We've got an agency that wants a robot to work the pavement for its clients: it drives among shoppers, plays music, talks and shows clips, and gets people to stop. They set each one up for one client's street, with that client's stickers, voice and route. The character is settled: a friendly grey boulder riding on a white wheeled base, no arms. People stand round it, so the screen should suit someone looking down at it. Figure on 60 a year. I want it built for about €9,000 each, with no more than €25,000 sunk in tooling.

It has to go through shop doors and into a van: at most 550 mm wide, 750 long and 1.2 m high, under 50 kg, and able to turn on the spot in a 0.9 m aisle. The figure must come off without tools. It should do a walking pace of 1 m/s, cope with 6 degree streets and 1:8 kerb ramps, and live out in the rain. They own chargers for 25.9 V lithium packs (29.4 V full), so stay with that. One charge must last 7.5 hours at an average of 83 W, and staff must be able to swap the pack without tools.

Safety matters more than tricks. It must see people and steps ahead and stop in time, and if it does touch someone in front it must stop softly. One failed contact must never defeat a stop. When it's dead or stopped, staff still have to be able to push it out of the way. We have sheet metal, machining and assembly in house, and regular suppliers for castings, composites, printing, all the usual plastics and rubber work, springs, coatings and circuit boards.

---

**Slopes, kerbs and a 0.9 m aisle**

I size the drive for 45 kg, a little over the 42 kg I expect. A 6 degree street then pulls 45 × 9.81 × sin 6° = 46 N. Pulling away at 0.5 m/s² adds 23 N and rolling about 7 N, so each of two driven tyres must push 38 N. On a 170 mm tyre that is 3.2 N m.

The aisle settles where the driven wheels go. With the axle near the tail, 220 mm further back, the front bumper would stand 560 mm ahead of it and sweep a circle of 1.20 m. With the axle near the middle the bumper's corners are about 403 mm away, and the circle is 0.81 m. So two driven wheels stand in the middle on a 390 mm track, with a pair of swivel casters in front and another behind.

The battery follows from the run time: 83 W × 7.5 h = 623 Wh. Using 80% of the pack, that asks for 778 Wh when new. A pack of 30 Ah would give 777, with nothing spare for ageing. Once age has taken a fifth, 973 Wh are needed, and 25.9 V at 40 Ah gives 1,036. Its 56 cells (size 21700, 5 Ah, 70 g) weigh 3.9 kg, and with case and protection board I allow 6 kg. The pack is heavy and 150 mm wide, so it lies low on the centre line. Between its channel and the wheel's inner boss only 59 mm is left, too little for a geared motor in line with the axle. I put a direct-drive motor inside each wheel instead: 5 N m rated against 3.2 needed, and 135 rpm, which is 1.2 m/s.

**Keeping both tyres down**

Six wheels on a rigid frame would hang the driven tyres over every dip. At the foot of a 1:8 ramp, with casters touching 177 mm ahead and 238 behind, the tyres must drop 177/8 × 238/415 = 13 mm. A swing arm would allow that, but brake and motor react on the arm. With an arm 100 mm long pivoted at axle height, 47 N of braking shifts 47 × 85/100 = 40 N of tyre load. I let each wheel slide straight up and down instead, on two 12 mm rods in linear ball bushes, which takes the thrust without changing the load.

At the ramp's crest the wheels must rise 13 mm as well; with 11 one caster pair would lift a few millimetres. So the travel is 17 mm down and 15 up, ending on rubber, and floor plate and battery tunnel are notched for the motor leads, which rise too. A 1.4 N/mm spring compressed by 54 mm presses with 75 N. With the wheel's own 37 N the tyre carries 112 N, and still 88 N at full droop.

The worst upright load comes at a crest sharper than 1:8, when the robot stands almost wholly on its driven wheels: 220 N each. The tyre's middle is 55 mm outside the clamp, so the stainless axle sees 12 N m, about 30 MPa at the flats. Two 6003 bearings straddle the tyre's middle; the nearer one takes 220 × 40/55.5 = 159 N, far below its static rating of about 3,200 N. Hub and lid are turned from 6061 bar, and the carrier is milled from it. At 120 a year, castings would need tools and the same machining afterwards.

**A steel floor under light covers**

The chassis is one 3 mm steel plate, folded into a channel for the pack with a raised wing on each side. The casters hang under the wings, and each wheel's rods stand between a stirrup under its wing and a bridge over it. Four 20 mm posts carry a 4 mm aluminium deck, for which I allow 150 N of frame, audio and figure. Plate and deck are cut by laser in house, and the plate is folded there too, so a change costs a drawing and no tool.

The base needs eight outer covers. Injection moulds of that size cost tens of thousands of euros each, and €25,000 has to pay for everything. I vacuum-form them in 3 mm ASA, which stands sunlight, over simple plugs. Forming asks for sloped sides, generous corners and no small detail, so the mounting blocks are printed in PA12 and bonded inside. Oversize holes in floor and deck let me set the joints.

**A boulder that lifts off**

The figure is hollow, about 700 mm tall and closed at the top. Hand-laid laminate would need little tooling but a lot of labour sixty times a year; two formed halves would leave a seam across the face. Rotomoulding gives it in one piece from a two-part mould. About 1.05 m² of 4 mm HDPE weighs 4 kg. Glue holds poorly on HDPE, so the clips for its leads are of the same plastic and welded in.

The figure is set down 14 mm behind its place and pushed forward, so that two studs catch in keyholes. Two thumb screws and two plugs lie behind a magnetic flap in its back. An 8 inch touch screen sits in the brow, tilted 27 degrees from level. The speaker and amplifier stand on two bent tube hoops and stay behind when the figure lifts off.

**Stopping among people**

A laser scanner looks out through a slot round the nose, and a depth camera covers what is above and below its plane. Four drop sensors look at the ground. The front pair's beams leave the nose 312 mm up and dip 20 degrees, so they meet the ground 312/tan 20° = 857 mm further on, which is 0.93 m ahead of the casters.

Each wheel has a spring-applied brake of 4 N m, 47 N at the tyre. With 0.1 s to react, the pair stops the robot from 1.2 m/s in 0.12 + 1.2²/(2 × 94/45) = 0.46 m on the level, and in 0.8 m down 6 degrees. I estimate 0.86 m there in the wet, which would leave only 0.07 m before a step. So down more than 2 degrees, which the inertial sensor tells, the controller keeps to 1 m/s: 0.1 + 0.74/1.2² = 0.61 m, leaving 0.32.

If it does touch someone in front, a foam bumper gives 60 mm. At 380 mm wide it would leave the outer 40 mm of the nose bare on each side, so it is 476 mm wide. Its ends reach 131 mm past the beam that carries it. Under the foam's 60 N the 4 mm back plate bends 2 mm there, and the casters swing 4 mm behind it. The robot slows to 0.5 m/s when it sees anything within 1.5 m, and to 0.4 m/s downhill, where 0.5 would need about 70 mm. From 0.4 m/s down 6 degrees, brakes and foam less the slope hold back 94 + 60 − 46 = 108 N. It takes 5 mm to switch, 12 until the brakes bite and 0.39²/(2 × 108/45) m = 32 mm to stand, 49 in all.

Two stop chains run through separate contacts in the stop button, the radio stop and the front bumper. Either one alone cuts the motors' torque and sets the brakes, without firmware. Brakes that set on power loss would also pin a dead robot to the pavement, so a release switch feeds them from a small standby battery: 19 Wh against 14 W, over an hour on paper.

**Rain, heat and wiring**

The electronics sit in a folded aluminium box under the deck, sealed to it and opened from above. A fan blows filtered air through. About 41 W into 20 m³/h warms it by 6 K, and it leaves downward through the roof of the scanner slot, where rain can't climb. Motor leads leave through the hollow axles and hang in a loop before they enter the box, so the wheels can move. Through the deck, most power leads pass on the left and most signal leads on the right.

Assembly goes upward: casters and wheel units on the floor plate, scanner, battery tunnel with the electronics box, posts, deck with hoops and audio, covers, foam bumper, box lid, battery, figure. For a swap, the rear door pulls off its magnets, two thumb screws free the rear beam, and the pack slides out.

**Against the brief**

- Size: met, 498 × 660 × 1,063 mm over discs and bumper against 550 × 750 × 1,200. Mass: met on an estimate of 42 kg against 50, before the rollers and strips below, to be weighed with them; above 45 kg the drive and braking sums must be done again.
- Turning in 0.9 m: met, 0.81 m.
- Speed and 6 degree slope: met, 1.2 m/s against 1 and 59 N a tyre against 38.
- 1:8 ramps: met in the dry, at the foot with 17 mm of droop against 13, at the crest with 15 mm of rise against 13, under the bumper with 40 mm against 20, and with 59 N a tyre against 42. At the foot that asks for a grip of at most 42/94 = 0.45; if wet tyres slip in the test, it must pull away more gently.
- 7.5 hours at 83 W on 25.9 V: to be tested. 80% of the pack is 829 Wh, 10.0 hours on paper when new, and 8.0 once age has taken a fifth. Below 623/829 = 75% of its first capacity the pack must be replaced.
- Pack and figure off without tools: met, by two thumb screws each, and two hand plugs on the figure.
- Stopping for people and steps: to be tested. On a wet slope 0.32 m is left before a step.
- Soft contact in front: to be tested. On paper it needs about 50 mm of the bumper's 60, on the level from 0.5 m/s and down 6 degrees from 0.4.
- One failed contact: missed as drawn. On paper either chain alone is enough, but if the release switch's changeover contact sticks on the standby battery, a stop leaves the brakes free. That feed needs a second, monitored contact before release, then fault tests.
- Pushing it when dead: to be tested, the hour included.
- Rain: to be tested.
- Screen and sound: the screen faces up from 1.02 m to someone standing; legibility in sun and loudness in a street are to be tested.
- Stickers, voice and route: on the HDPE figure stickers need an adhesive made for it, still to be found and tried. Voice and route are software, not shown here.
- Their chargers: the voltage fits. The buyer must say whether plug and current suit the keyed 10 A socket and its two pilot contacts.
- Cost and tooling: not costed; quotes must be set against €9,000 each and €25,000 before any mould is ordered. Formed covers, one rotomould, printed brackets and folded sheet serve them.

Two weak spots come with the small footprint and the plain flanks. A sideways push of about 70 N at 1 m height tips the robot (441 N × 0.16 m), and about 30 N starts it rocking on its springs. Anti-tip rollers must stand outside the casters but inside the flanks, so that no ankle meets a hard roller first: 441 N × 0.22 m = 97 N at best. Reach and ramp clearance need working out and a push test. Flanks and tail have no soft outer bumper and no contact sensor, so it reverses and swings its tail at 0.3 m/s only. Both need a soft contact strip in the two stop chains, within the same width; how it passes wheel discs and battery door needs working out.

The model that follows has neither the rollers, the strips nor the second contact for the brake release yet. Next:

1. Draw the rollers, the strips and the second contact, and test them for tipping, touch and faults; its release waits for them.
2. Test contact in front, steps and ramps with them fitted, since their weight counts; release waits for that too.

design.py (build123d, millimetres) builds the pieces and their assembly, and ends with product, the parts list, where each made piece names the folder of its shop programs. Its other words: bodies: what moves as one, the first standing still; joins: how the copies of a body hold; joints: a tree, each at 0 in the pose drawn; stops: copies that meet at the end of a range; rolls: how it runs on the floor; springs: their two ends; cables: drawn only; order: each copy with the way it comes from, and how far; show: about six seconds of the product at work; along: threaded on before the wire is fixed; carries: the load of its use; yearly: how many are made in a year; spec: the ratings, loads, sizes and flows of such a product; drives: what moves each axis; tolerances: datums, sizes and fits that matter, by piece. Part 1 of 4:

FILE: design.py
"""Street promotional robot: a two-wheel base with sprung hub motors and four casters, under a boulder-shaped shell."""

import functools
import math
from bisect import bisect
from itertools import accumulate

from build123d import *


SIDES = (1, -1)  # right, left

# ------------------------------------------------------------------ covers of the base
SKIRT, SEAM_Z, RIM_Z = 35, 316, 362  # lower edge, seam under the rear band, rim of the shell
FLANK, END_X, PANEL_X, PLAN_X = 235, 230, 223, 236  # face of the side panels, edge of the white ends, edge of the panels' rims, where the plans end
WALL, GAP = 3, 1.5  # wall of the formed covers, joint between two covers
COVER_TOP = RIM_Z - 1
DOOR_HALF, GRIP_HALF, GRIP_H, GRIP_R = 123, 100, 12, 5  # battery door and the finger notch in its lower edge
# Rows of the white ends: z, y in the middle, y at the crease, y at PLAN_X
TAIL = dict(crease=190, radius=20, sag=3, rows=((20, -317, -281, -174), (190, -320, -285, -208), (377, -312, -272, -158)))
NOSE = dict(crease=210, radius=24, sag=1, rows=((20, 260, 255, 196), (170, 270, 264, 228), (377, 254, 231, 180)))
SLOT_Z0, SLOT_Z1, SLOT_Y = 160, 204, 110  # scanner slot at the skin
LIP_IN, LIP_UP = 12, 10  # its bevelled lower lip
PANEL_BACK = ((-187.5, SKIRT), (-213, 190), (-173.5, COVER_TOP))  # arcs that end the side panels, just short of the white ends' inner edges: y, z
PANEL_FRONT = ((208, SKIRT), (231.5, 180), (192, COVER_TOP))
PANEL_DRAFT, PANEL_EDGE, PANEL_CORNER = 3, 2, 12
DISC_Z, DISC_D, RING_D, CONE_D, CONE_TOP_D, CONE_H = 188, 175, 193, 272, 208, 8
WELL_X, RING_BORE, RING_H, DISC_T, DISC_BOLTS = 236, 166, 10, 3, 50  # floor of the light ring's well
LIGHT_LEAD_R, WELL_PLAY = 75, 0.1  # hole for the lead, and play on the free side of the formed wall
HATCH = ((-70, 376), (-88, 314), (-215, 314), (-215, 376))  # flap over the charging socket: y, z
HATCH_R, HATCH_GAP = 24, 0.6
NAIL_NOTCH, NAIL_LIP = (-195, -170, 338, 354), 2.5  # in its rear rim: y, y, z, z; the lip that a nail hooks
CHARGE_AT, CHARGE_X = (-128, 334), 216  # charging socket: y, z, and its wall
CHARGE_EAR, CHARGE_EAR_PITCH = 13, 56  # the socket's housing hangs under the deck by two ears, free of the side panel
TETHER_ROOT, TETHER_EYE, TETHER_HOLE, TETHER_LUG = (-143, 323), (-143, 345), 2, 6  # where the flap's cord is knotted to housing and flap: y, z
HATCH_MAGNETS = ((-160, 334), (-99, 334))
WINDOW_W, WINDOW_H, WINDOW_R, WINDOW_T, WINDOW_PITCH, WINDOW_Z = 24, 20, 5, 2, 59, 339
WINDOW_XS = [(k - 1.5) * WINDOW_PITCH for k in range(4)]
RECESS_HALF, RECESS_FLOOR, RECESS_DEPTH, RECESS_SLOPE = 97, 23, 8, 50  # centres of its round ends, height of its floor, depth, slope of its wall
REAR_DROP_DIP, REAR_DROP_LOW, REAR_DROP_BACK = 35, 4, 11  # the rear drop sensors look down through the outer windows
FRONT_DROP_DIP, FRONT_DROP_X, FRONT_DROP_Z, FRONT_DROP_TOE, FRONT_DROP_BACK = 20, 110, 312, 5, 15  # the front pair sees the ground in the casters' track, 0.93 m ahead of them
CAMERA_Y, CAMERA_Z, CAMERA_SIZE, CAMERA_BOLTS = 234, 285, (25, 90, 25), (0, 45)  # back of the depth camera, upright in the nose
# The safety edge is a foam bumper on the front beam; it stands 70 proud of the nose through a notch in the chin, and gives 60
EDGE_HALF, EDGE_TIP_HALF, EDGE_Z, EDGE_H, EDGE_R = 238, 228, 70, 60, 20
EDGE_PAD, EDGE_PLATE, EDGE_FOAM, EDGE_GAP = 4, 4, 80, 2  # its seat on the beam, its back plate, its foam; play in the notch
EDGE_BOLTS, EDGE_BOOT, EDGE_BOOT_HOLE = (190, 30), (9, 12), 10  # pitch of its four screws; the boot of its lead passes through the beam

# ------------------------------------------------------------------ shell
# Rows: z, half width, y of the widest line, y of the back, y of the chest, fullness behind and in front, share of the base's plan
SHELL_ROWS = ((386, 237, 0, -317, 258, 3.9, 9, 0.85), (430, 236, 0, -315, 261, 3.7, 9, 0.5), (480, 229, 0, -308, 251, 3.5, 7, 0.2),
              (540, 213, 0, -289, 228, 3.3, 5, 0), (610, 192, 5, -263, 212, 3.2, 4, 0), (690, 174, 20, -231, 205, 3.1, 3.6, 0),
              (770, 163, 40, -192, 218, 3, 3.6, 0), (850, 157, 59, -140, 239, 3, 3.9, 0), (930, 153, 77, -76, 256, 2.9, 4.5, 0),
              (1000, 149, 96, -10, 270, 2.7, 4.9, 0), (1110, 134, 140, 92, 288, 2.4, 4.9, 0))
SHELL_WALL, SHELL_TUCK, HEM_R, HEM_ANGLE = 4, 5, 8, 72  # the hem turns under in a crisp band
BROW_Y, BROW_Z, BROW_SLOPE, BROW_EDGE = 153, 1018, 27, 22  # middle of the brow facet, its slope and edge radius
BROW = Plane((0, BROW_Y, BROW_Z), x_dir=(1, 0, 0), z_dir=(0, math.sin(math.radians(BROW_SLOPE)), math.cos(math.radians(BROW_SLOPE))))
FLAP_HALF, FLAP_Z0, FLAP_Z1, FLAP_R, FLAP_PROUD, FLAP_GAP = 108, 372, 466, 6, 2.5, 0.8
FINGER_HALF, FINGER_H = 56, 12  # finger gap over the flap
CUP_HALF, CUP_Y, CUP_Z, CUP_WALL, CUP_WEEP = 64, -289, 448, 2, (12, 3)  # cup behind the finger gap, and its drain
FLAP_MAGNETS = [(s * 88, z) for z in (394, 448) for s in SIDES]  # x, z
THROAT = ((-150, -270), (150, -270), (198, -165), (198, 105), (160, 222), (-160, 222), (-198, 105), (-198, -165))  # opening in the shell's floor
THROAT_R = 30
# The shell is set down SHELL_SLIDE behind its place and pushed forward, so that two studs catch in the deck's keyholes; two thumb screws behind its flap then hold it
SHELL_STUDS, SHELL_BOLTS, SHELL_SLIDE = [(s * 192, 203) for s in SIDES], [(s * 68, -280) for s in SIDES], 14
WELL_NUT_D, STUD_NECK, STUD_HEAD = 10, 9, 16
SCREEN_W, SCREEN_H, SCREEN_R = 176, 112, 6  # cut-out for the display in the brow
SCREEN_BOLTS = [(s * 96, t * 35) for s in SIDES for t in SIDES]
SPEAKER_Z = 700
GRILLE = [(0, 0)] + [(r * math.cos(2 * math.pi * k / n), r * math.sin(2 * math.pi * k / n)) for r, n in ((11, 6), (22, 12), (33, 18)) for k in range(n)]  # sound holes
GRILLE_D = 7
STOP_Z, STOP_HOLE = 945, 22.3  # stop button in the left cheek, IEC 60947-5-1 D22
LEAD_CLIP_ZS, LEAD_CLIP, LEAD_CLIP_EYE, LEAD_CLIP_SLOT = (620, 760, 900), (20, 16, 12), 11, 4  # the leads snap into these inside the shell's back
MAGNET_PLAY = 0.3  # room for glue in the printed pockets
INSERT_HOLE, INSERT_L, INSERT_DEPTH = 5.6, 8, 10  # heat-set inserts M4, 6.3 over the knurl, with room for the melt

# ------------------------------------------------------------------ chassis
STEEL_T, ALU_T, DECK_T = 3, 2, 4  # sheets; each is bent at a radius of one thickness
CLEAR = {3: 3.4, 4: 4.5, 5: 5.5, 6: 6.6, 10: 11}  # clearance holes
PITCH = {3: 0.5, 4: 0.7, 5: 0.8, 6: 1, 10: 1.5}
CLINCH = {4: (5.4, 7.9, 2), 6: (8.7, 11, 4)}  # self-clinching nuts: shank, body, height
COVER_HOLE, EARTH_AT = 5.5, (-62, 102)  # oversize for M4, so that the covers can be set; where the floor plate is earthed
FLOOR_Z, WING_Z, CHANNEL_HALF = 40, 100, 80  # top of the channel's floor, underside of the wings, inside of the channel
WING_TOP = WING_Z + STEEL_T
FLOOR_Y0, FLOOR_Y1, WING_X = -284, 244, 216
WING = ((165, FLOOR_Y0), (182, -268), (WING_X, -195), (WING_X, -90), (163, -90), (163, -60), (107, -60), (107, -46), (95, -46), (95, 11), (107, 11), (107, 60), (163, 60), (163, 90), (WING_X, 90),
        (WING_X, 215), (195, FLOOR_Y1))
CASTERS = [(s * x, y) for x, y in ((160, 195), (149, -220)) for s in SIDES]  # as far out as they can swivel inside the skirt
CASTER_D, CASTER_W, CASTER_TRAIL, CASTER_PITCH, CASTER_PLATE = 75, 24, 18, 45, 60
CASTER_BOLTS = [(x + s * CASTER_PITCH / 2, y + t * CASTER_PITCH / 2) for x, y in CASTERS for s in SIDES for t in SIDES]
BEAM_HALF, BEAM_FOOT, BEAM_DOWN, BEAM_UP, BEAM_BOLT_X, BEAM_BOLT_IN = 107, 36, 63, 26, 97, 18  # bumper beams, which back chin and battery door down to the skirt
BEAM_YS = (FLOOR_Y1 + 8, FLOOR_Y0 - 6)  # their outer faces
BUFFER_T, BUFFER_H, PAD_H = 6, 48, 18  # rubber strips on the beams
POSTS, POST_D = [(s * x, y) for x, y in ((153, 80), (140, -162)) for s in SIDES], 20
DECK_Z = 355
DECK_TOP = DECK_Z + DECK_T
DECK_HALF, DECK_INSET, RIM_SEAL_W, RIM_SEAL_T = 220, 8, 10, 4.5
DECK_WINDOWS = ((0, -40, 368, 176), (0, 195, 150, 50))  # x, y, width, length; the first is the mouth of the electronics box
DECK_WINDOW_R, DECK_DRAINS, DRAIN_D = 8, ((0, -278), (135, -228), (-135, -228)), 10
DECK_PASSES = [(s * 60, -195) for s in SIDES]  # signals and the charging lead on the right, power on the left
BIG_GROMMET, SMALL_GROMMET = (30, 24), (12, 8)  # hole and bore

# ------------------------------------------------------------------ drive wheels and their suspension
TRACK, TYRE_D, TYRE_W, TYRE_BORE, HUB_D = 390, 170, 45, 127, 130
AXLE_Z = TYRE_D / 2
# Along a wheel's axis, from its middle outward
HUB_LIP, HUB_LIP_D, HUB_CROWN = (14, 17), 136, ((26, 23.5), (18, 34))
HUB_IN, HUB_OUT, HUB_FLOOR, HUB_BORE, HUB_STEP = -22.5, HUB_CROWN[-1][1], 10.5, 114, 7
LID_IN, LID_BACK, LID_BOSS, LID_BOSS_D, LID_BOLTS = -17, -26, -53, 44, 61
LID_FLOOR, LID_BORE, LID_WALL, LID_CONE = -35, 88, 4, 10  # the lid's cup, which holds the brake
BEARING_BORE, BEARING_D, BEARING_W = 17, 35, 10  # 6003-2RS
JOURNAL_D, HOUSING_D = BEARING_BORE - 0.01, BEARING_D - 0.02  # g6 and N7: the outer rings turn under the load and are pressed, the inner rings stand and slide on
SHANK_D, AXLE_TIP = 16.9, 31  # the long tip guides the hub's bearing before the magnets reach the stator
SEAL_D, SEAL_W, SEAL_LAND = 28, 6, 22  # shaft seal 17 x 28 x 6
HUB_RELIEF, TIP_BORE = (28, 0.5), 19  # room over the inner ring, and over the tip of the axle
GROOVE_D, GROOVE_AT, GROOVE_W = 110.8, -21.2, 2.8  # for an O-ring 110 x 2
STATOR_D, STATOR_BORE, STATOR_FLAT, STATOR_END, COLLAR_D, COLLAR_END = 103, 20, 9, 9, 22, -5
STATOR_SEAT = STATOR_BORE + 0.04  # s6 in H7
BRAKE_D, BRAKE_BACK, BRAKE_FRONT, BRAKE_BOLTS, BRAKE_THREAD = 83, -16.5, -33.5, 23, 10
DRIVE_PIN_D, DRIVE_PIN_HOLE, DRIVE_PIN_L, DRIVE_PIN_IN = 4, 3.98, 12, 6  # two pins in the lid turn the brake's disc
AXLE_END, AXLE_FLATS, AXLE_BORE, LEAD_HOLE_AT, LEAD_HOLE = -85, 14, 8, -11, 7
# Each wheel's carrier runs straight up and down on two rods, so that neither thrust nor braking changes the tyre's load
CARRIER_X, CARRIER_W, CARRIER_HALF, CARRIER_Z0, CARRIER_Z1, CARRIER_R = 125, 30, 57, 70, 113, 4
DROOP, BUMP = 17, 15
CLAMP_HALF, CLAMP_BOLTS = 26, [(s * 8, t * 18) for s in SIDES for t in SIDES]
CLAMP_NIP, GROOVE_LIMIT, FLATS_LIMIT = 0.04, 0.02, 0.005  # the axle's flat stands so far proud of the cap's seat; plus or minus on the groove's depth and across the flats
CAP_Z, CAP_T, CAP_SINK, SPIGOT_D, SPIGOT_H = AXLE_Z + AXLE_FLATS / 2, 10, (11, 4), 23, 5
GUIDES, GUIDE_D, GUIDE_THREAD, BUSH_D, BUSH_L = [(0, s * 42) for s in SIDES], 12, 18, 21, 57  # linear ball bushes LM12LUU
SPRING_WIRE, SPRING_D, SPRING_COILS, SPRING_FREE, SPRING_FITTED = 2.2, 28, 10, 104, 50
SPRING_Z = CAP_Z + CAP_T
BUMP_D, BUMP_H, DROOP_D, DROOP_H = 20, 15, 15, 8  # rubber buffers
SEAT_Z, SEAT_D, SEAT_T, SEAT_STUD = SPRING_Z + SPRING_FITTED, 32, 9, 23
SEAT_NOSE = SPRING_FITTED - SPIGOT_H - BUMP - BUMP_H
BRIDGE_Z, BRIDGE_HALF, BRIDGE_W, BRIDGE_FOOT, BRIDGE_BOLT = 168, 61, 32, 92, 80  # bridge and stirrup hold the rods, and share their bolts
STIRRUP_Z = CARRIER_Z0 - DROOP - DROOP_H
GUARD_X0, GUARD_X1, GUARD_R, GUARD_OPEN, GUARD_WALL, GUARD_FOOT, GUARD_BOLT = 166, 221, 90, 68, 2, 4, 103  # arches over the tyres
MOTOR_PASS, PLUG_X = (98, -100), 103  # where a motor lead rises through wing and box; where it leaves its plug

# ------------------------------------------------------------------ battery
BATTERY_W, BATTERY_H, BATTERY_Y0, BATTERY_Y1, BATTERY_Z = 150, 120, -250, 40, 42
RAIL_XS, RAIL_W, RAIL_T, RAIL_L, RAIL_Y, RAIL_BOLTS = (52, -40), 16, 6, 280, -105, 115  # unequal, so that the pack goes in one way only
RAIL_SINK, RAIL_SCREW_HEAD = 10.8, 8.96  # ISO 10642 M4, sunk under the sliding face
RAIL_STOP_W, RAIL_STOP_L, RAIL_RAMP = 28, 12, (15, 3)  # the head that stops the pack; length and drop of the ramp that picks it up
GLIDE_X, GLIDE_Y, GLIDE_W, GLIDE_L, GLIDE_T = 30, 5, 15, 50, 5.5  # pads that press on the pack's nose over the last 50 of its way
TUNNEL_HALF, TUNNEL_Z, TUNNEL_Y0, TUNNEL_FOOT, TUNNEL_END_Z = 77, 166, -236, 107, 112
TUNNEL_BOLTS = [(s * 97, y) for y in (-220, 24) for s in SIDES]
TUNNEL_Y1, DOCK_Y, DOCK_HALF = 38, 46, 70
DOCK_Z, DOCK_W, DOCK_H, DOCK_BOLTS, DOCK_PLAY = 138, 48, 18, 33, 1
CONTACTS, CONTACT_D = dict(plus=-18, minus=-7, charge=18), 5  # power contacts of the battery socket: x
PACK_FUSE_X, PACK_FUSE_SIZE, PACK_FUSE_BOLTS = -56, (22, 50, 20), (0, 32)  # beside the socket
MAIN_CLIPS, MAIN_CLIP_H = [(-44, y) for y in (-10, -85, -160)], 7  # they lead the plus along the tunnel's back

# ------------------------------------------------------------------ electronics
BOX_SEAL_W, BOX_SEAL_LEG, BOX_SEAL_FREE, BOX_SEAL_FITTED = 8, 6, 8, 6  # the seal on the box's rim, which the deck squeezes by a quarter
BOX_HALF, BOX_Y0, BOX_Y1, BOX_Z, BOX_TOP, BOX_JOINT = 190, -145, 65, 203, DECK_Z - BOX_SEAL_FITTED, 0.5
BOX_FLOOR = BOX_Z + ALU_T
BOX_DRAINS, BOX_DRAIN_D = [(s * 120, -131) for s in SIDES], 4
BOX_FEET = [(s * 60, y) for y in (-125, 15) for s in SIDES]
BOX_LID_LAP, BOX_LID_T = (10, 16), DECK_T  # the lid lies on the deck, and laps its window by so much in x and y
GASKET_T, GASKET_FITTED, GASKET_HOLE, LID_STANDOFF_D = 6, 4, 8, 7.1  # the lid is drawn down solid on self-clinching standoffs M4, which pass through its gasket
BOX_LID_Z = DECK_TOP + GASKET_FITTED
BOX_LID_BOLTS = [(x, DECK_WINDOWS[0][1] + s * (DECK_WINDOWS[0][3] + BOX_LID_LAP[1]) / 2) for x in (-176, 0, 176) for s in SIDES]
LOOM_Z, HIGH_LOOM_Z = 262, 310  # heights of the grommets in the box's walls; the upper ones pass over the computer's plugs
REAR_PASSES, FRONT_PASSES, SIDE_PASS_Y = ((118, HIGH_LOOM_Z), (-60, LOOM_Z)), ((40, LOOM_Z), (-40, LOOM_Z), (120, HIGH_LOOM_Z)), 0
# A fan on the box's rear wall blows filtered air over driver and computer; a duct leads it from the front wall out through the roof of the scanner slot
FAN_AT, FAN_SIZE, FAN_T, FAN_BORE, FAN_HUB, FAN_PITCH = (64, 256), 80, 25, 76, 34, 71.5  # x, z; the standard 80 mm frame
FILTER_T, FILTER_BASE = 10, 3
DUCT_X, DUCT_W, DUCT_WALL, DUCT_TOP, DUCT_KNEE, DUCT_EAR, DUCT_EAR_T, DUCT_EAR_Z = 95, 66, 2, 288, 135, 13, 3, 230
DUCT_MOUTH, DUCT_LAND, DUCT_RIM, DUCT_SEAL_T, DUCT_SEAL_FITTED = (115, 195), 7, 5, 6, 4  # where it stands on the roof: y, y; the rim that presses its foam seal
OUTLET_Z, OUTLET_H, VENT_W, VENT_PITCH, VENT_COUNT = 262, 44, 4.5, 7.5, 7  # opening in the box's wall; slots in the roof
STANDBY_AT, STANDBY_SIZE, STANDBY_BOLTS = (-112, 315), (110, 46, 25), (124, 0)  # the battery that frees the brakes, inside the rear wall: x, z
DRIVER_AT, DRIVER_SIZE, DRIVER_BOLTS = (0, 10), (150, 97, 31), (140, 70)
COMPUTER_AT, COMPUTER_SIZE, COMPUTER_BOLTS = (135, 8), (100, 100, 38), (75, 75)  # VESA 75
CONTACTOR_AT, CONTACTOR_BOLTS = (-152, -100), (0, 50)
DIODE_AT, DIODE_BOLTS, DIODE_H = (150, -100), (0, 50), 18
BOARD_T, BOARD_Z, BOARD_EDGE, BOARD_R, BOARD_SCREW_D = 1.6, BOX_Z + 10, 4.5, 3, 3.2
POWER_AT, POWER_SIZE = (-133, -2), (100, 112)
CONTROL_AT, CONTROL_SIZE = (0, -98), (100, 70)
# Connectors on the boards, from each board's middle
POWER_PLUGS = dict(battery=(-16, -46), drive=(12, -46), link=(31, -50), stop=(44, -39), radio=(44, -21), audio=(44, -5.5), control=(44, 14), computer=(44, 33.5), logic=(44, 42.5),
                   edge=(28, 51), sto=(12, 51), coil=(-44, -38), standby=(-44, -22), release=(-44, -4), left_brake=(-44, 12), right_brake=(-44, 24), fan=(-44, 38))
CONTROL_PLUGS = dict(power=(-45, 0), can=(-32, 30), imu=(-16, 30), drop=(16, 30), battery=(32, 30), computer=(45, 10), light_right=(45, -10),
                     light_left=(-28, -30), reset=(-8, -30), range=(14, -30), charger=(28, -30))
POLE = 3.6  # half the pitch of an XT60 plug
SCANNER_Y, SCANNER_Z, SCANNER_SIZE, SCANNER_BOLTS = 172, 156, 77, (60, 60)
PERCH_HALF, PERCH_FOOT, PERCH_L, PERCH_BOLTS = 82, 112, 76, [(s * 101, t * 24) for s in SIDES for t in SIDES]
SHELF_Z, SHELF_Y0, HOOD_Y, HOOD_Z, LINING_HALF = 168, 93, 110, SLOT_Z1, 219
SHELF_BOLTS = [(s * x, y) for x, y in ((150, 101), (198, 200)) for s in SIDES]
IMU_AT, IMU_BOLTS = (0, 118), (36, 0)
CONSOLE_Y, CONSOLE_HALF, CONSOLE_TOP, CONSOLE_FOOT, CONSOLE_Z = -260, 100, 462, 30, 412
CONSOLE_BOLTS = [(s * 86, CONSOLE_Y + 19) for s in SIDES]
SWITCH_X, FUSE_X, CHARGE_FUSE_X, RESET_X = -52, -10, 22, 56
RELEASE_AT = (0, 444)  # the switch that frees the brakes: x, z
SHELL_PLUG_X, SHELL_PLUG_Z = 62, 446  # the display plugs in on the right, the stop button on the left

# ------------------------------------------------------------------ what holds the covers
BLOCK_L, BLOCK_W, BLOCK_H, BLOCK_BOLT_X = 38, 30, 14, 203
BLOCK_YS_LOW, BLOCK_YS_HIGH = (-150, 162), (-45, 162)
RIB_X0, RIB_X1, RIB_SKIN, RIB_BOLT, RIB_BACK = 109, 150, 4, (138, -265), -256
DOOR_MAGNETS, DOOR_MAGNET_Y = [(s * 95, z) for z in (180, 292) for s in SIDES], -290
DOOR_LEDGE_ZS, DOOR_LEDGE_T, DOOR_LEDGE_GAP = (58, 86), 5, 0.5  # ledges by which the door bears on the bumper
CLEAT_HALF, CLEAT_BOLT_X, CLEAT_LOW_Y, CLEAT_HIGH_Y = 165, 150, 235, 220

# ------------------------------------------------------------------ upper frame
TUBE, TUBE_WALL, TUBE_R, HOOP_X, HOOP_YS, HOOP_TOP, HOOP_KNEE, HOOP_LEAN = 20, 2, 60, 105, (-164, 150), 870, 450, 14
RIVET_NUT_D = 7  # blind rivet nuts M5
FOOT_INSERT_L, FOOT_PIN_D, FOOT_PIN_Z = 30, 4, 25  # a spring pin through tube and insert
TRAY_Z, TRAY_Y, TRAY_HALF, TRAY_L, TRAY_BOLT_YS = HOOP_TOP + TUBE / 2, 39, 144, 104, (12, 66)
BAFFLE_Y, BAFFLE_HALF, BAFFLE_H, BAFFLE_BOLT_DZ = HOOP_YS[1] + TUBE / 2, 117, 150, 50
SPEAKER_HOLE, SPEAKER_BOLTS = 96, (82, 82)
AMP_AT, AMP_BOLTS, RADIO_AT, RADIO_BOLTS = (42, TRAY_Y), (0, 70), (-42, TRAY_Y), (0, 60)


# ================================================================== helpers
def box(x0, x1, y0, y1, z0, z1):
    x0, x1, y0, y1, z0, z1 = *sorted((x0, x1)), *sorted((y0, y1)), *sorted((z0, z1))
    return Solid.make_box(x1 - x0, y1 - y0, z1 - z0, Plane((x0, y0, z0)))


def rod(d, start, way, length):
    return Solid.make_cylinder(d / 2, length, Plane(start, z_dir=way))


def level(z):
    return Plane.XY.offset(z)


def across(y):
    """The upright plane at y, with coordinates x and z; it faces backward."""
    return Plane.XZ.offset(-y)


def grid(at, pitch):
    """The two or four bolts of a unit."""
    return sorted({(at[0] + s * pitch[0] / 2, at[1] + t * pitch[1] / 2) for s in SIDES for t in SIDES})


def polar(r, count, first=0):
    return [(r * math.cos(a := math.radians(first + 360 * k / count)), r * math.sin(a)) for k in range(count)]


def holes(plane, points, d, depth):
    """Round holes at points of a plane, into the piece behind it."""
    with Locations(*[plane.location * Pos(*p) for p in points]):
        Cylinder(d / 2, depth, align=(Align.CENTER, Align.CENTER, Align.MAX), mode=Mode.SUBTRACT)


def bosses(plane, points, d, height):
    with Locations(*[plane.location * Pos(*p) for p in points]):
        Cylinder(d / 2, height, align=(Align.CENTER, Align.CENTER, Align.MIN))


def tapped(plane, points, d, thread):
    """Blind threads, drilled three pitches deeper."""
    holes(plane, points, d, thread)
    holes(plane, points, d - PITCH[d], thread + 3 * PITCH[d])


def under(z):
    """The level plane at z, facing down."""
    return Plane((0, 0, z), x_dir=(1, 0, 0), z_dir=(0, 0, -1))


def turned(profile):
    """A half section (radius, height), to be revolved about z."""
    with BuildSketch(Plane.XZ) as section:
        Polygon(*profile, align=None)
    return section.sketch


def folded(plane, points, t):
    """The section of bent sheet along a centre line, with inner radii of one thickness."""
    with BuildSketch(plane) as section:
        with BuildLine():
            FilletPolyline(*points, radius=1.5 * t)
        trace(line_width=t)
    return section.sketch


def rounded_outline(plane, points, radius):
    with BuildSketch(plane) as outline:
        Polygon(*points, align=None)
        fillet(outline.vertices(), radius)
    return outline.sketch


# ================================================================== the skin
def row_at(end, z):
    """The row of a white end at any height, on the parabola through its three rows."""
    rows = end["rows"]
    weights = [math.prod((z - b[0]) / (a[0] - b[0]) for b in rows if b is not a) for a in rows]
    return [sum(w * r[i] for w, r in zip(weights, rows)) for i in (1, 2, 3)]


def end_plan(end, z, inset=0.0):
    """Plan of a white end: a shallow arc across, a rounded crease, and a cheek to each flank."""
    tip, crease, flank = row_at(end, z)
    way, cx = math.copysign(1, tip), end["crease"]
    with BuildSketch() as plan:
        with BuildLine():
            ThreePointArc((-cx, crease), (0, tip), (cx, crease))
            for s in SIDES:
                SagittaArc((s * cx, crease), (s * PLAN_X, flank), s * way * end["sag"])
            Polyline((PLAN_X, flank), (PLAN_X, 0), (-PLAN_X, 0), (-PLAN_X, flank))
        make_face()
        fillet([v for v in plan.vertices() if abs(abs(v.X) - cx) < 0.01], end["radius"])
        if inset:
            offset(amount=-inset)
    face = plan.face()
    return face if face.normal_at().Z > 0 else -face


def plan_wire(end, z, inset):
    return Pos(0, 0, z) * end_plan(end, z, inset).outer_wire()


@functools.cache
def hull(name, inset=0.0):
    """The solid of a white end, inset from its skin."""
    end = {"tail": TAIL, "nose": NOSE}[name]
    z0, z1 = end["rows"][0][0], end["rows"][-1][0]
    return Solid.make_loft([plan_wire(end, z0 + (z1 - z0) * k / 4, inset) for k in range(5)])


def end_circle(end, z):
    """Centre (y) and radius of the arc across a white end."""
    tip, crease, _ = row_at(end, z)
    radius = (end["crease"] ** 2 + (crease - tip) ** 2) / (2 * abs(crease - tip))
    return tip - math.copysign(radius, tip), radius


@functools.cache
def chin_hull(inset=0.0):
    """The nose below the slot, with its bevelled lip."""
    slope, (centre, radius) = LIP_IN / LIP_UP, end_circle(NOSE, SLOT_Z0)
    radius -= inset * math.hypot(1, slope)
    with BuildPart() as chin:
        add(hull("nose", inset))
        add(box(-300, 300, -20, 320, SLOT_Z0 + LIP_UP + 8, 400), mode=Mode.SUBTRACT)
        with BuildSketch(Plane.YZ):
            Polygon(*[(centre + radius - dz * slope, SLOT_Z0 + dz) for dz in (-20, 20)], (centre + radius + 40, SLOT_Z0 + 20), align=None)
        bevel = revolve(axis=Axis((0, centre, 0), (0, 0, 1)), revolution_arc=16, mode=Mode.PRIVATE)
        add(bevel.rotate(Axis((0, centre, 0), (0, 0, 1)), -8), mode=Mode.SUBTRACT)
    return chin.part


def on_band(x, depth):
    """A place on the rear band at x, so deep under its skin; z points out of the robot."""
    centre, radius = end_circle(TAIL, WINDOW_Z)
    turn = math.asin(x / (radius - RECESS_DEPTH - WALL / 2))
    out = Vector(math.sin(turn), -math.cos(turn), 0)
    return Plane(Vector(0, centre, WINDOW_Z) + out * (radius - depth), x_dir=(math.cos(turn), math.sin(turn), 0), z_dir=out)


@functools.cache
def recess(grow=0.0):
    """The round-ended recess of the rear band."""
    centre, radius = end_circle(TAIL, WINDOW_Z)
    depth, rise = RECESS_DEPTH + grow, RECESS_DEPTH + grow + 3
    floor = RECESS_FLOOR / 2 + grow * math.tan(math.radians(RECESS_SLOPE / 2))
    mouth = floor + rise / math.tan(math.radians(RECESS_SLOPE))
    ends = [on_band(s * RECESS_HALF, depth) for s in (-1, 1)]
    section = lambda end, low: Face(Wire.make_polygon([end.from_local_coords(p) for p in ((0, floor, 0), (0, mouth, rise), (0, -low * mouth, rise), (0, -low * floor, 0))]))
    with BuildPart() as cutter:
        revolve(section(ends[0], 1), Axis((0, centre, 0), (0, 0, 1)), ends[0].z_dir.get_angle(ends[1].z_dir))
        for end, way in zip(ends, SIDES):
            revolve(section(end, 0), Axis(end.origin, end.z_dir * way), 180)
    return cutter.part


@functools.cache
def band_hull(inset=0.0):
    return hull("tail", inset).cut(recess(inset)).solid()


def panel_outline(x, inset):
    with BuildSketch() as outline:
        with BuildLine():
            ThreePointArc(*PANEL_BACK)
            ThreePointArc(*PANEL_FRONT)
            Line(PANEL_BACK[0], PANEL_FRONT[0])
            Line(PANEL_BACK[2], PANEL_FRONT[2])
        make_face()
        fillet(outline.vertices(), PANEL_CORNER)
        offset(amount=-inset)
    return (Plane.YZ.offset(x) * outline.face()).outer_wire()


@functools.cache
def panel_core():
    """The inside of the right side panel: tray, cone, the light ring's well and the trough of the scanner slot."""
    root, face, top = PANEL_X - 6, FLANK - WALL, FLANK + CONE_H - WALL
    slope, lip, well = PANEL_DRAFT / (FLANK - PANEL_X), LIP_UP / LIP_IN, RING_D / 2 + 0.5 + WALL
    with BuildPart() as core:
        add(Solid.make_loft([panel_outline(x, (x - PANEL_X) * slope + WALL) for x in (root, face)], ruled=True))
        fillet(core.faces().sort_by(Axis.X)[-1].edges(), PANEL_EDGE)
        with BuildSketch(level(DISC_Z)):
            Polygon((face, 0), (WELL_X - WALL, 0), (WELL_X - WALL, well), (top, well + 1), (top, CONE_TOP_D / 2), (face, CONE_D / 2), align=None)
        revolve(axis=Axis((0, 0, DISC_Z), (1, 0, 0)))
        with BuildSketch(across(SLOT_Y - WALL)):
            low = lambda x: SLOT_Z0 - WALL * math.hypot(1, lip) + (FLANK - x) * lip
            Polygon((top + 1, low(top + 1)), (top + 1, SLOT_Z1 + WALL + 0.5), (root - 1, SLOT_Z1 + WALL - 1.5), (root - 1, low(root - 1)), align=None)
        trough = extrude(amount=150, both=True, mode=Mode.PRIVATE)
        add(trough.intersect(box(WELL_X - WALL, top + 2, DISC_D / 2, SLOT_Y, SKIRT, RIM_Z)), mode=Mode.SUBTRACT)  # it runs out into the well
        add(trough.split(Plane((top, SLOT_Y - WALL + 0.5, 0), z_dir=(0.1, 1, 0))), mode=Mode.SUBTRACT)
    return core.part


@functools.cache
def panel_skin():
    """The right side panel before it is routed."""
    with BuildPart() as panel:
        add(panel_core())
        offset(amount=WALL)
        add(panel_core(), mode=Mode.SUBTRACT)
        split(bisect_by=Plane.YZ.offset(PANEL_X))
    return panel.part


def hatch_outline(grow):
    with BuildSketch(Plane.YZ.offset(PANEL_X - 5)) as outline:
        Polygon(*HATCH, align=None)
        fillet([v for v in outline.vertices() if (v.X, v.Y) == HATCH[1]], HATCH_R)
        offset(amount=grow)
    return outline.sketch


def even_points(points, count):
    """count + 1 points at even steps along a polyline."""
    run = [0, *accumulate(math.dist(a, b) for a, b in zip(points, points[1:]))]
    spots = [(min(bisect(run, s := run[-1] * k / count), len(run) - 1) - 1, s) for k in range(count + 1)]
    return [[a + (b - a) * (s - run[i]) / (run[i + 1] - run[i]) for a, b in zip(points[i], points[i + 1])] for i, s in spots]


@functools.cache
def rim_points(count):
    """The right half of the base's plan at the rim, from tail to nose."""
    arcs = [e for end in (TAIL, NOSE) for e in end_plan(end, RIM_Z).edges().filter_by(GeomType.CIRCLE)]
    ring = {(round(p.X, 3), round(p.Y, 3)) for e in arcs for k in range(41) if -1e-6 <= (p := e.position_at(k / 40)).X <= END_X}
    return even_points(sorted(ring, key=lambda p: math.atan2(p[1], p[0])), count)


def shell_row(z):
    """A row of the shell at any height, on a smooth curve through SHELL_ROWS."""
    rows, last = SHELL_ROWS, len(SHELL_ROWS) - 1
    k = min(max(bisect([r[0] for r in rows], z) - 1, 0), last - 1)
    rate = lambda i, j: (rows[min(i + 1, last)][j] - rows[max(i - 1, 0)][j]) / (rows[min(i + 1, last)][0] - rows[max(i - 1, 0)][0])
    h = rows[k + 1][0] - rows[k][0]
    t = (z - rows[k][0]) / h
    return [(1 + 2 * t) * (1 - t) ** 2 * rows[k][j] + t * (1 - t) ** 2 * h * rate(k, j) + t * t * (3 - 2 * t) * rows[k + 1][j] + t * t * (t - 1) * h * rate(k + 1, j) for j in range(1, 8)]


@functools.cache
def shell_ring(z, count=28):
    """Points round the shell at height z, anticlockwise from the middle of the back."""
    half, mid, back, chest, n_back, n_chest, share = shell_row(z)
    fine, rim, share = [], rim_points(count), max(share, 0)
    for k in range(201):
        c, s = math.sin(k * math.pi / 200), -math.cos(k * math.pi / 200)
        n, end = (n_back, back) if s < 0 else (n_chest, chest)
        r = (abs(c) ** n + abs(s) ** n) ** (-1 / n)
        fine.append((half * r * c, mid + (end - mid) * r * abs(s)))
    base = [(x * half / END_X, y * (back / rim[0][1] if y < 0 else chest / rim[-1][1])) for x, y in rim]
    side = [(p[0] + (q[0] - p[0]) * share, p[1] + (q[1] - p[1]) * share) for p, q in zip(even_points(fine, count), base)]
    return [(x, y, z) for x, y in side] + [(-x, y, z) for x, y in side[-2:0:-1]]


def shell_point(k, z):
    """The point of meridian k at height z, and the outward normal there."""
    low = 4 * math.floor(z / 4)
    a, b = shell_ring(low), shell_ring(low + 4)
    at = lambda i: Vector(a[i % len(a)]) + (Vector(b[i % len(a)]) - Vector(a[i % len(a)])) * ((z - low) / 4)
    return at(k), (at(k + 1) - at(k - 1)).cross(Vector(b[k]) - Vector(a[k])).normalized()


@functools.cache
def shell_net():
    """Rings of points and normals: up the trunk, and round the brow's edge onto its facet."""
    z0, trunk, crown = SHELL_ROWS[0][0], [], []
    for k in range(len(shell_ring(z0))):
        low, high = 850, SHELL_ROWS[-1][0]
        for _ in range(18):
            z = (low + high) / 2
            p, n = shell_point(k, z)
            low, high = (z, high) if (p - n * BROW_EDGE - BROW.origin).dot(BROW.z_dir) < -BROW_EDGE else (low, z)
        trunk.append([shell_point(k, z0 + (z - z0) * i / 16) for i in range(17)])
        turn = math.radians(n.get_angle(BROW.z_dir))
        ways = [(n * math.sin(turn * (1 - i / 5)) + BROW.z_dir * math.sin(turn * i / 5)) / math.sin(turn) for i in range(6)]
        crown.append([(p + (way - n) * BROW_EDGE, way) for way in ways])
    return list(zip(*trunk)), list(zip(*crown))


def ring_wire(points):
    return Wire([Edge.make_spline(points, periodic=True, parameters=list(range(len(points) + 1)))])


@functools.cache
def shell_body(inset=0.0):
    """The shell as a solid, inset from its skin: a round, tucked-in hem, the lofted trunk, and the brow facet with its round edge."""
    trunk, crown = ([[p - n * inset for p, n in ring] for ring in rings] for rings in shell_net())
    crown[-1] = [p - BROW.z_dir * ((p - BROW.origin).dot(BROW.z_dir) + inset) for p in crown[-1]]
    centres = [(Vector(p.X, p.Y, RIM_Z + HEM_R) - out * (SHELL_TUCK + HEM_R), out) for p, n in shell_net()[0][0] for out in [Vector(n.X, n.Y).normalized()]]
    hem = [[c + (out * math.sin(a) - Vector(0, 0, math.cos(a))) * (HEM_R - inset) for c, out in centres] for a in (math.radians(HEM_ANGLE * k / 4) for k in range(5))]
    hem, trunk, crown = ([ring_wire(ring) for ring in rings] for rings in (hem, trunk, crown))
    bands = [Shell.make_loft(hem), Shell.make_loft([hem[-1], trunk[0]], ruled=True), Shell.make_loft(trunk), Shell.make_loft(crown)]
    faces = [Face(hem[0]), *[face for band in bands for face in band.faces()], Face(crown[-1])]
    return Solid(Shell(faces)).fix()


def shell_back(forward):
    """A patch of the shell's back where the flap lies, so far in front of its skin."""
    rows = [[Vector(shell_ring(max(z, SHELL_ROWS[0][0]))[k][0], shell_ring(max(z, SHELL_ROWS[0][0]))[k][1] + forward, z) for k in range(-5, 6)] for z in range(RIM_Z, FLAP_Z1 + 30, 24)]
    return Shell.make_loft([Wire([Edge.make_spline(row, parameters=list(range(len(row))))]) for row in rows]).face()


def cheek():
    """The seat of the stop button, where the left cheek is widest."""
    (half, mid), above = shell_row(STOP_Z)[:2], shell_row(STOP_Z + 1)[0]
    return Plane((-half, mid, STOP_Z), x_dir=(0, 1, 0), z_dir=(-1, 0, half - above))


# ================================================================== shell and covers
def flap_outline(y, grow=0.0):
    with BuildSketch(across(y)) as outline:
        with Locations((0, (FLAP_Z0 + FLAP_Z1) / 2)):
            RectangleRounded(2 * (FLAP_HALF + grow), FLAP_Z1 - FLAP_Z0 + 2 * grow, FLAP_R + grow)
    return outline.sketch


def flap_opening(y):
    """The opening for the flap, with the finger gap over it."""
    with BuildSketch(across(y)) as opening:
        half = ((FLAP_HALF, FLAP_Z0), (FLAP_HALF, FLAP_Z1), (FINGER_HALF + FINGER_H, FLAP_Z1), (FINGER_HALF - FINGER_H, FLAP_Z1 + FINGER_H))
        Polygon(*half, *[(-x, z) for x, z in half[::-1]], align=None)
        fillet(opening.vertices(), FLAP_R)
    return opening.sketch


def screen_opening():
    """The opening for the display, as it is routed from above."""
    lean = math.radians(BROW_SLOPE)
    with BuildSketch(level(BROW_Z)) as opening:
        with Locations((0, BROW_Y - SHELL_WALL * math.sin(lean) / 2)):
            RectangleRounded(SCREEN_W, round(SCREEN_H * math.cos(lean) + SHELL_WALL * math.sin(lean)), SCREEN_R)
    return opening.sketch


def make_shell():
    with BuildPart() as shell:
        add(shell_body())
        with BuildPart(mode=Mode.PRIVATE) as openings:
            extrude(rounded_outline(level(RIM_Z - 5), THROAT, THROAT_R), 20, dir=(0, 0, 1))
            bosses(level(RIM_Z - 5), SHELL_STUDS, WELL_NUT_D, 15)
            bosses(level(RIM_Z - 5), SHELL_BOLTS, CLEAR[6], 15)
            extrude(flap_opening(-290), 45, dir=(0, -1, 0))
            extrude(screen_opening(), 40, both=True)
            bosses(BROW.offset(-10), SCREEN_BOLTS, CLEAR[4], 15)
            bosses(across(230), [(x, SPEAKER_Z + z) for x, z in GRILLE], GRILLE_D, 50)
            bosses(cheek().offset(-15), [(0, 0)], STOP_HOLE, 30)
        add(shell_body(SHELL_WALL), mode=Mode.SUBTRACT, clean=False)
        add(openings.part, mode=Mode.SUBTRACT, clean=False)
    return shell.part


def make_lead_clip():
    """Of the shell's own plastic; its face at -y is hot-air welded inside the back."""
    with BuildPart() as clip:
        Box(*LEAD_CLIP)
        Hole(LEAD_CLIP_EYE / 2)
        Box(LEAD_CLIP_SLOT, *LEAD_CLIP[1:], align=(Align.CENTER, Align.MIN, Align.CENTER), mode=Mode.SUBTRACT)
    return clip.part


def make_shell_flap():
    """Rain that enters the finger gap is caught in a cup, runs down the inner face, and drips off outside the shell's hem."""
    top, inner = FLAP_Z1 - FLAP_GAP, shell_row(CUP_Z)[2] + SHELL_WALL - FLAP_PROUD
    with BuildPart() as flap:
        extrude(shell_back(-FLAP_PROUD), SHELL_WALL, dir=(0, 1, 0))
        extrude(flap_outline(-285, -FLAP_GAP), 50, dir=(0, -1, 0), mode=Mode.INTERSECT)
        with BuildPart():  # cup, and posts for the magnets
            add(box(-CUP_HALF, CUP_HALF, -330, CUP_Y, CUP_Z, top - 1))
            add(box(CUP_WALL - CUP_HALF, CUP_HALF - CUP_WALL, -330, CUP_Y - CUP_WALL, CUP_Z + CUP_WALL, top), mode=Mode.SUBTRACT)
            add(box(-CUP_WEEP[0] / 2, CUP_WEEP[0] / 2, -330, inner + CUP_WEEP[1], CUP_Z, top), mode=Mode.SUBTRACT)
            with BuildSketch(across(CUP_Y)):
                half = ((CUP_HALF, top - 1), (FINGER_HALF - FINGER_H - 2, top + FINGER_H - 0.5))
                Polygon(*half, *[(-x, z) for x, z in half[::-1]], align=None)
            extrude(amount=CUP_WALL)
            bosses(across(CONSOLE_Y), FLAP_MAGNETS, 16, 60)
            extrude(shell_back(1 - FLAP_PROUD), 70, dir=(0, 1, 0), mode=Mode.INTERSECT)
        holes(across(CONSOLE_Y - 3), FLAP_MAGNETS, 10 + MAGNET_PLAY, 3)
    return flap.part


def window_outlines(y):
    with BuildSketch(across(y)) as windows:
        with Locations(*[(x, WINDOW_Z) for x in WINDOW_XS]):
            RectangleRounded(WINDOW_W, WINDOW_H, WINDOW_R)
    return windows.sketch


def make_rear_band():
    with BuildPart() as band:
        add(box(-END_X, END_X, -340, -100, SEAM_Z + GAP / 2, COVER_TOP))
        add(band_hull(), mode=Mode.INTERSECT)
        add(band_hull(WALL), mode=Mode.SUBTRACT)
        extrude(window_outlines(-280), 60, dir=(0, -1, 0), mode=Mode.SUBTRACT)
    return band.part


def grip_outline(y):
    with BuildSketch(across(y)) as grip:
        with Locations((0, SKIRT - GRIP_H)):
            RectangleRounded(2 * GRIP_HALF, 4 * GRIP_H, GRIP_R)
    return grip.sketch


def make_battery_door():
    with BuildPart() as door:
        add(box(-DOOR_HALF, DOOR_HALF, -340, -100, SKIRT, SEAM_Z - GAP / 2))
        add(hull("tail"), mode=Mode.INTERSECT)
        add(hull("tail", WALL), mode=Mode.SUBTRACT)
        extrude(grip_outline(-280), 60, dir=(0, -1, 0), mode=Mode.SUBTRACT)
    return door.part


@functools.cache
def make_right_corner():
    with BuildPart() as corner:
        add(box(DOOR_HALF + GAP, END_X, -340, -100, SKIRT, SEAM_Z - GAP / 2))
        add(hull("tail"), mode=Mode.INTERSECT)
        add(hull("tail", WALL), mode=Mode.SUBTRACT)
    return corner.part


def make_left_corner():
    with BuildPart() as corner:
        add(mirror(make_right_corner(), Plane.YZ, mode=Mode.PRIVATE))
    return corner.part


def nose_openings(y):  # for the depth camera and the front drop sensors
    with BuildSketch(across(y)) as openings:
        with Locations((0, CAMERA_Z)):
            RectangleRounded(CAMERA_SIZE[0] + 2, CAMERA_SIZE[1] + 2, WINDOW_R)
        with Locations(*[(s * FRONT_DROP_X, FRONT_DROP_Z - 1) for s in SIDES]):
            RectangleRounded(WINDOW_W, WINDOW_H, WINDOW_R)
    return openings.sketch


def make_front_cover():
    with BuildPart() as cover:
        add(box(-END_X, END_X, 100, 340, SLOT_Z1, COVER_TOP))
        add(hull("nose"), mode=Mode.INTERSECT)
        add(hull("nose", WALL), mode=Mode.SUBTRACT)
        extrude(nose_openings(240), 40, dir=(0, 1, 0), mode=Mode.SUBTRACT)
    return cover.part


def chin_notch(y):  # for the safety edge
    with BuildSketch(across(y)) as notch:
        with Locations((0, EDGE_Z + EDGE_H / 2 + EDGE_GAP)):
            RectangleRounded(2 * (EDGE_HALF + EDGE_GAP), EDGE_H + 20, 7, align=(Align.CENTER, Align.MAX))
    return notch.sketch


def make_chin_cover():
    with BuildPart() as cover:
        add(box(-END_X, END_X, 100, 340, SKIRT, SLOT_Z0 + LIP_UP))
        add(chin_hull(), mode=Mode.INTERSECT)
        add(chin_hull(WALL), mode=Mode.SUBTRACT)
        extrude(chin_notch(248), 32, dir=(0, 1, 0), mode=Mode.SUBTRACT)  # the cheeks behind the safety edge stay
    return cover.part


DISC_SCREWS = polar(DISC_BOLTS, 3, 90)
WELL_HOLES = ([(y, DISC_Z + z) for y, z in DISC_SCREWS], CLEAR[4]), ([(0, DISC_Z + LIGHT_LEAD_R)], 8)


def make_right_side_panel():
    with BuildPart() as panel:
        add(panel_skin())
        for points, d in WELL_HOLES:
            holes(Plane.YZ.offset(WELL_X + 1), points, d, 6)
        extrude(hatch_outline(0), 25, dir=(1, 0, 0), mode=Mode.SUBTRACT)
    return panel.part


def make_left_side_panel():
    with BuildPart() as panel:
        add(mirror(panel_skin(), Plane.YZ, mode=Mode.PRIVATE))
        for points, d in WELL_HOLES:
            holes(Plane.YZ.offset(-WELL_X + 5), points, d, 6)
    return panel.part


def make_charge_flap():
    with BuildPart() as flap:
        extrude(hatch_outline(-HATCH_GAP), 25, dir=(1, 0, 0))
        add(panel_skin(), mode=Mode.INTERSECT)
        holes(Plane.YZ.offset(FLANK - WALL + 2), HATCH_MAGNETS, 6 + MAGNET_PLAY, 2)
        add(box(PANEL_X - 1, FLANK - NAIL_LIP, *NAIL_NOTCH), mode=Mode.SUBTRACT)
        y, z = TETHER_EYE
        add(box(FLANK - WALL - TETHER_LUG, FLANK - WALL, y - 1.5, y + 1.5, z - TETHER_LUG / 2, z + TETHER_LUG / 2))
        holes(across(y - 2), [(FLANK - WALL - TETHER_LUG / 2, z)], TETHER_HOLE, 4)
    return flap.part


CHARGE_BOLTS = grid((BLOCK_BOLT_X, CHARGE_AT[0]), (0, CHARGE_EAR_PITCH))

def make_charge_housing():
    """Screwed under the deck. The side panel only lies against its face, and comes off without it."""
    face, (y, z), ear = FLANK - WALL, CHARGE_AT, CHARGE_EAR / 2
    with BuildPart() as housing:
        extrude(rounded_outline(Plane.YZ.offset(face), ((-166, 300), (-64, 300), (-64, 353), (-166, 353)), 4), 5, dir=(-1, 0, 0))
        with BuildSketch(Plane.YZ.offset(face)):
            with Locations((y, z)):
                RectangleRounded(46, 38, 7)
        extrude(amount=CHARGE_X - 3 - face)
        add([box(u - ear, face - 4, v - ear, v + ear, DECK_Z - BLOCK_H, DECK_Z) for u, v in CHARGE_BOLTS])
        holes(level(DECK_Z), CHARGE_BOLTS, INSERT_HOLE, INSERT_DEPTH)
        with BuildSketch(Plane.YZ.offset(face)):
            with Locations((y, z)):
                RectangleRounded(40, 32, 4)
        extrude(amount=CHARGE_X - face, mode=Mode.SUBTRACT)
        holes(Plane.YZ.offset(CHARGE_X), [CHARGE_AT], 16.4, 3)
        holes(Plane.YZ.offset(CHARGE_X), [TETHER_ROOT], TETHER_HOLE, 3)
        holes(Plane.YZ.offset(face), HATCH_MAGNETS, 6 + MAGNET_PLAY, 2)
    return housing.part


RING_OUTSIDE = ((DISC_D / 2 + 0.5, RING_H), (RING_D / 2, RING_H - 4), (RING_D / 2, 0))
RING_INSIDE = ((RING_BORE / 2 + 0.5, RING_H), (RING_BORE / 2, RING_H - 0.5), (RING_BORE / 2, 0))


def make_light_ring():
    with BuildPart() as ring:
        revolve(turned([*RING_OUTSIDE, *RING_INSIDE[::-1]]), Axis.Z)
    return ring.part


def make_wheel_disc():
    """Stands on the floor of the well; its rim traps the light ring."""
    with BuildPart() as disc:
        with BuildSketch(level(RING_H)):
            Circle(DISC_D / 2)
        extrude(amount=DISC_T)
        fillet(disc.edges().sort_by(Axis.Z)[-1], 1.5)
        with BuildSketch(level(RING_H)):  # pilot, ribs and bosses
            Circle(RING_BORE / 2 - 0.3)
            Circle(RING_BORE / 2 - 2.3, mode=Mode.SUBTRACT)
            with PolarLocations(0, 3, 90):
                Rectangle(RING_BORE / 2 - 1, 2, align=(Align.MIN, Align.CENTER))
        extrude(amount=-4)
        bosses(level(0), DISC_SCREWS, 13, RING_H)
        holes(under(0), [(x, -y) for x, y in DISC_SCREWS], INSERT_HOLE, INSERT_DEPTH)
    return disc.part


def make_window():
    """Black to the eye, clear to the sensor's infrared."""
    with BuildPart() as window:
        with BuildSketch():
            RectangleRounded(WINDOW_W - 0.8, WINDOW_H - 0.8, WINDOW_R)
        extrude(amount=WINDOW_T)
    return window.part


PANE_DEPTH, SENSOR_DEPTH, SENSOR_EARS = RECESS_DEPTH + WALL - 0.5, RECESS_DEPTH + WALL + 7.5, ((-15, 0), (15, 0))


def aimed(point, heading, dip, back):
    """The seat of a drop sensor, so far behind a point of its beam; z is the beam, which dips from a level heading."""
    beam = heading * math.cos(math.radians(dip)) - Vector(0, 0, math.sin(math.radians(dip)))
    return Plane(point - beam * back, x_dir=Vector(0, 0, 1).cross(heading), z_dir=beam)


def inside_nose(x, z):
    centre, radius = end_circle(NOSE, z)
    return Vector(x, centre + math.sqrt((radius - WALL) ** 2 - x * x), z)


RANGE_SEATS = [on_band(x, SENSOR_DEPTH) for x in WINDOW_XS[1:3]]
REAR_DROP_SEATS = [aimed(pane.origin - (0, 0, REAR_DROP_LOW), pane.z_dir, REAR_DROP_DIP, REAR_DROP_BACK) for pane in (on_band(x, RECESS_DEPTH + WALL / 2) for x in WINDOW_XS[::3])]
FRONT_DROP_SEATS = [aimed(inside_nose(s * FRONT_DROP_X, FRONT_DROP_Z), Vector(0, 1, 0).rotate(Axis.Z, -s * FRONT_DROP_TOE), FRONT_DROP_DIP, FRONT_DROP_BACK) for s in SIDES]


def sensor_seat(seat, width, height):
    """Room behind the seat, the way of the beam, and pilot holes for the two screws."""
    with Locations(seat):
        Box(width, height, 20, align=(Align.CENTER, Align.CENTER, Align.MAX), mode=Mode.SUBTRACT)
        Box(15, 10, 25, align=(Align.CENTER, Align.CENTER, Align.MIN), mode=Mode.SUBTRACT)
    holes(seat.offset(7.5), SENSOR_EARS, 2.3, 7.5)


def make_sensor_carrier():
    centre, radius = end_circle(TAIL, WINDOW_Z)
    with BuildPart() as carrier:
        with BuildSketch(level(WINDOW_Z - 12.5)):
            with Locations((0, centre)):
                Circle(radius - RECESS_DEPTH - WALL)
                Circle(radius - SENSOR_DEPTH - 0.5, mode=Mode.SUBTRACT)
            with Locations((0, -300)):
                Rectangle(2 * RIB_X0 + 4, 80, mode=Mode.INTERSECT)
        extrude(amount=25)
        with Locations(*REAR_DROP_SEATS):
            Box(40, 10, 4.5, align=(Align.CENTER, Align.CENTER, Align.MIN))
        for x in WINDOW_XS:
            with BuildSketch(on_band(x, PANE_DEPTH)):
                RectangleRounded(WINDOW_W - 3, WINDOW_H - 2, WINDOW_R)
            extrude(amount=-2)
        for seat in RANGE_SEATS:
            sensor_seat(seat, 54, 30)
        for seat in REAR_DROP_SEATS:
            sensor_seat(seat, 50, 15)
    return carrier.part


def make_cover_block():
    """Bonded to a side panel at x = 0; a screw draws its face z = 0 onto the wing or the deck."""
    with BuildPart() as block:
        with BuildSketch(across(BLOCK_W / 2)):
            Polygon((-BLOCK_L, 0), (-4, 0), (0, -4), (0, -BLOCK_H - 10), (-4, -BLOCK_H - 10), (-14, -BLOCK_H), (-BLOCK_L, -BLOCK_H), align=None)
        extrude(amount=BLOCK_W)
        holes(level(0), [(BLOCK_BOLT_X - FLANK + WALL, 0)], INSERT_HOLE, INSERT_DEPTH)
    return block.part


@functools.cache
def make_right_rib():
    """Joins corner and band, stands between wing and deck, and is the rebate of the battery door."""
    foot = RIB_BOLT[0] - 12
    with BuildPart() as rib:
        add(box(RIB_X0, RIB_X1, -330, -200, WING_TOP, SEAM_Z - 3))
        add(box(foot, RIB_X1, -330, -200, WING_TOP, DECK_Z))
        add(hull("tail", WALL + RIB_SKIN), mode=Mode.SUBTRACT)
        add(box(RIB_X1 - 4, RIB_X1, -330, RIB_BACK - 16, WING_TOP, DECK_Z))
        for z in (WING_TOP, DECK_Z - BLOCK_H):
            add(box(foot, RIB_X1, -330, RIB_BACK, z, z + BLOCK_H))
        for x, z in DOOR_MAGNETS[::2]:
            add(box(x - 9, RIB_X0 + 6, DOOR_MAGNET_Y, DOOR_MAGNET_Y + 8, z - 9, z + 9))
            add(box(RIB_X0, RIB_X0 + 6, -330, DOOR_MAGNET_Y, z - 9, z + 9))
        x, z = DOOR_MAGNETS[0]
        add(box(x - 9, RIB_X0 + 6, DOOR_MAGNET_Y - 7, DOOR_MAGNET_Y + 8, z - 13, z - 9))
        add(hull("tail", WALL), mode=Mode.INTERSECT)
        holes(across(DOOR_MAGNET_Y), DOOR_MAGNETS[::2], 10 + MAGNET_PLAY, 3)
        holes(level(DECK_Z), [RIB_BOLT], INSERT_HOLE, INSERT_DEPTH)
        holes(level(WING_TOP + INSERT_DEPTH), [RIB_BOLT], INSERT_HOLE, INSERT_DEPTH)
    return rib.part


def make_left_rib():
    with BuildPart() as rib:
        add(mirror(make_right_rib(), Plane.YZ, mode=Mode.PRIVATE))
    return rib.part


def make_door_frame():
    """Carries the door's magnets; its two ledges pass a knock from a kerb on to the bumper."""
    (x, _), (_, high), low = DOOR_MAGNETS[0], DOOR_MAGNETS[-1], DOOR_LEDGE_ZS[0]
    with BuildPart() as frame:
        with BuildSketch(across(-280)):
            with Locations((0, low)):
                Rectangle(2 * x + 18, high + 9 - low, align=(Align.CENTER, Align.MIN))
            with Locations((0, WING_Z)):
                RectangleRounded(2 * x - 18, high - 9 - WING_Z, 10, align=(Align.CENTER, Align.MIN), mode=Mode.SUBTRACT)
        extrude(amount=50)
        add(hull("tail", WALL + RIB_SKIN), mode=Mode.SUBTRACT)
        with BuildSketch(across(DOOR_MAGNET_Y)):
            with Locations(*DOOR_MAGNETS):
                Rectangle(18, 18)
        extrude(amount=40)
        for z in DOOR_LEDGE_ZS:
            add(box(-x - 9, x + 9, -330, BEAM_YS[1] - BUFFER_T - DOOR_LEDGE_GAP, z, z + DOOR_LEDGE_T))
        add(hull("tail", WALL), mode=Mode.INTERSECT)
        holes(across(DOOR_MAGNET_Y - 3), DOOR_MAGNETS, 10 + MAGNET_PLAY, 3)
    return frame.part


def cleat(z0, bolt_y, hole_top, *blocks):
    """A strip that is bonded inside a front cover, with two feet."""
    with BuildPart() as strip:
        add(box(-CLEAT_HALF, CLEAT_HALF, 150, 300, z0, z0 + 18))
        add(hull("nose", WALL + 5), mode=Mode.SUBTRACT)
        for s in SIDES:
            add(box(s * (2 * CLEAT_BOLT_X - CLEAT_HALF), s * CLEAT_HALF, bolt_y - 10, 300, z0, z0 + 18))
        for block in blocks:
            add(block)
        add(hull("nose", WALL), mode=Mode.INTERSECT)
        holes(level(hole_top), [(s * CLEAT_BOLT_X, bolt_y) for s in SIDES], INSERT_HOLE, INSERT_DEPTH)
    return strip.part


def make_chin_cleat():
    return cleat(WING_TOP, CLEAT_LOW_Y, WING_TOP + INSERT_DEPTH)


CAMERA_SCREWS, CAMERA_WALL = grid((0, CAMERA_Z), CAMERA_BOLTS), 4
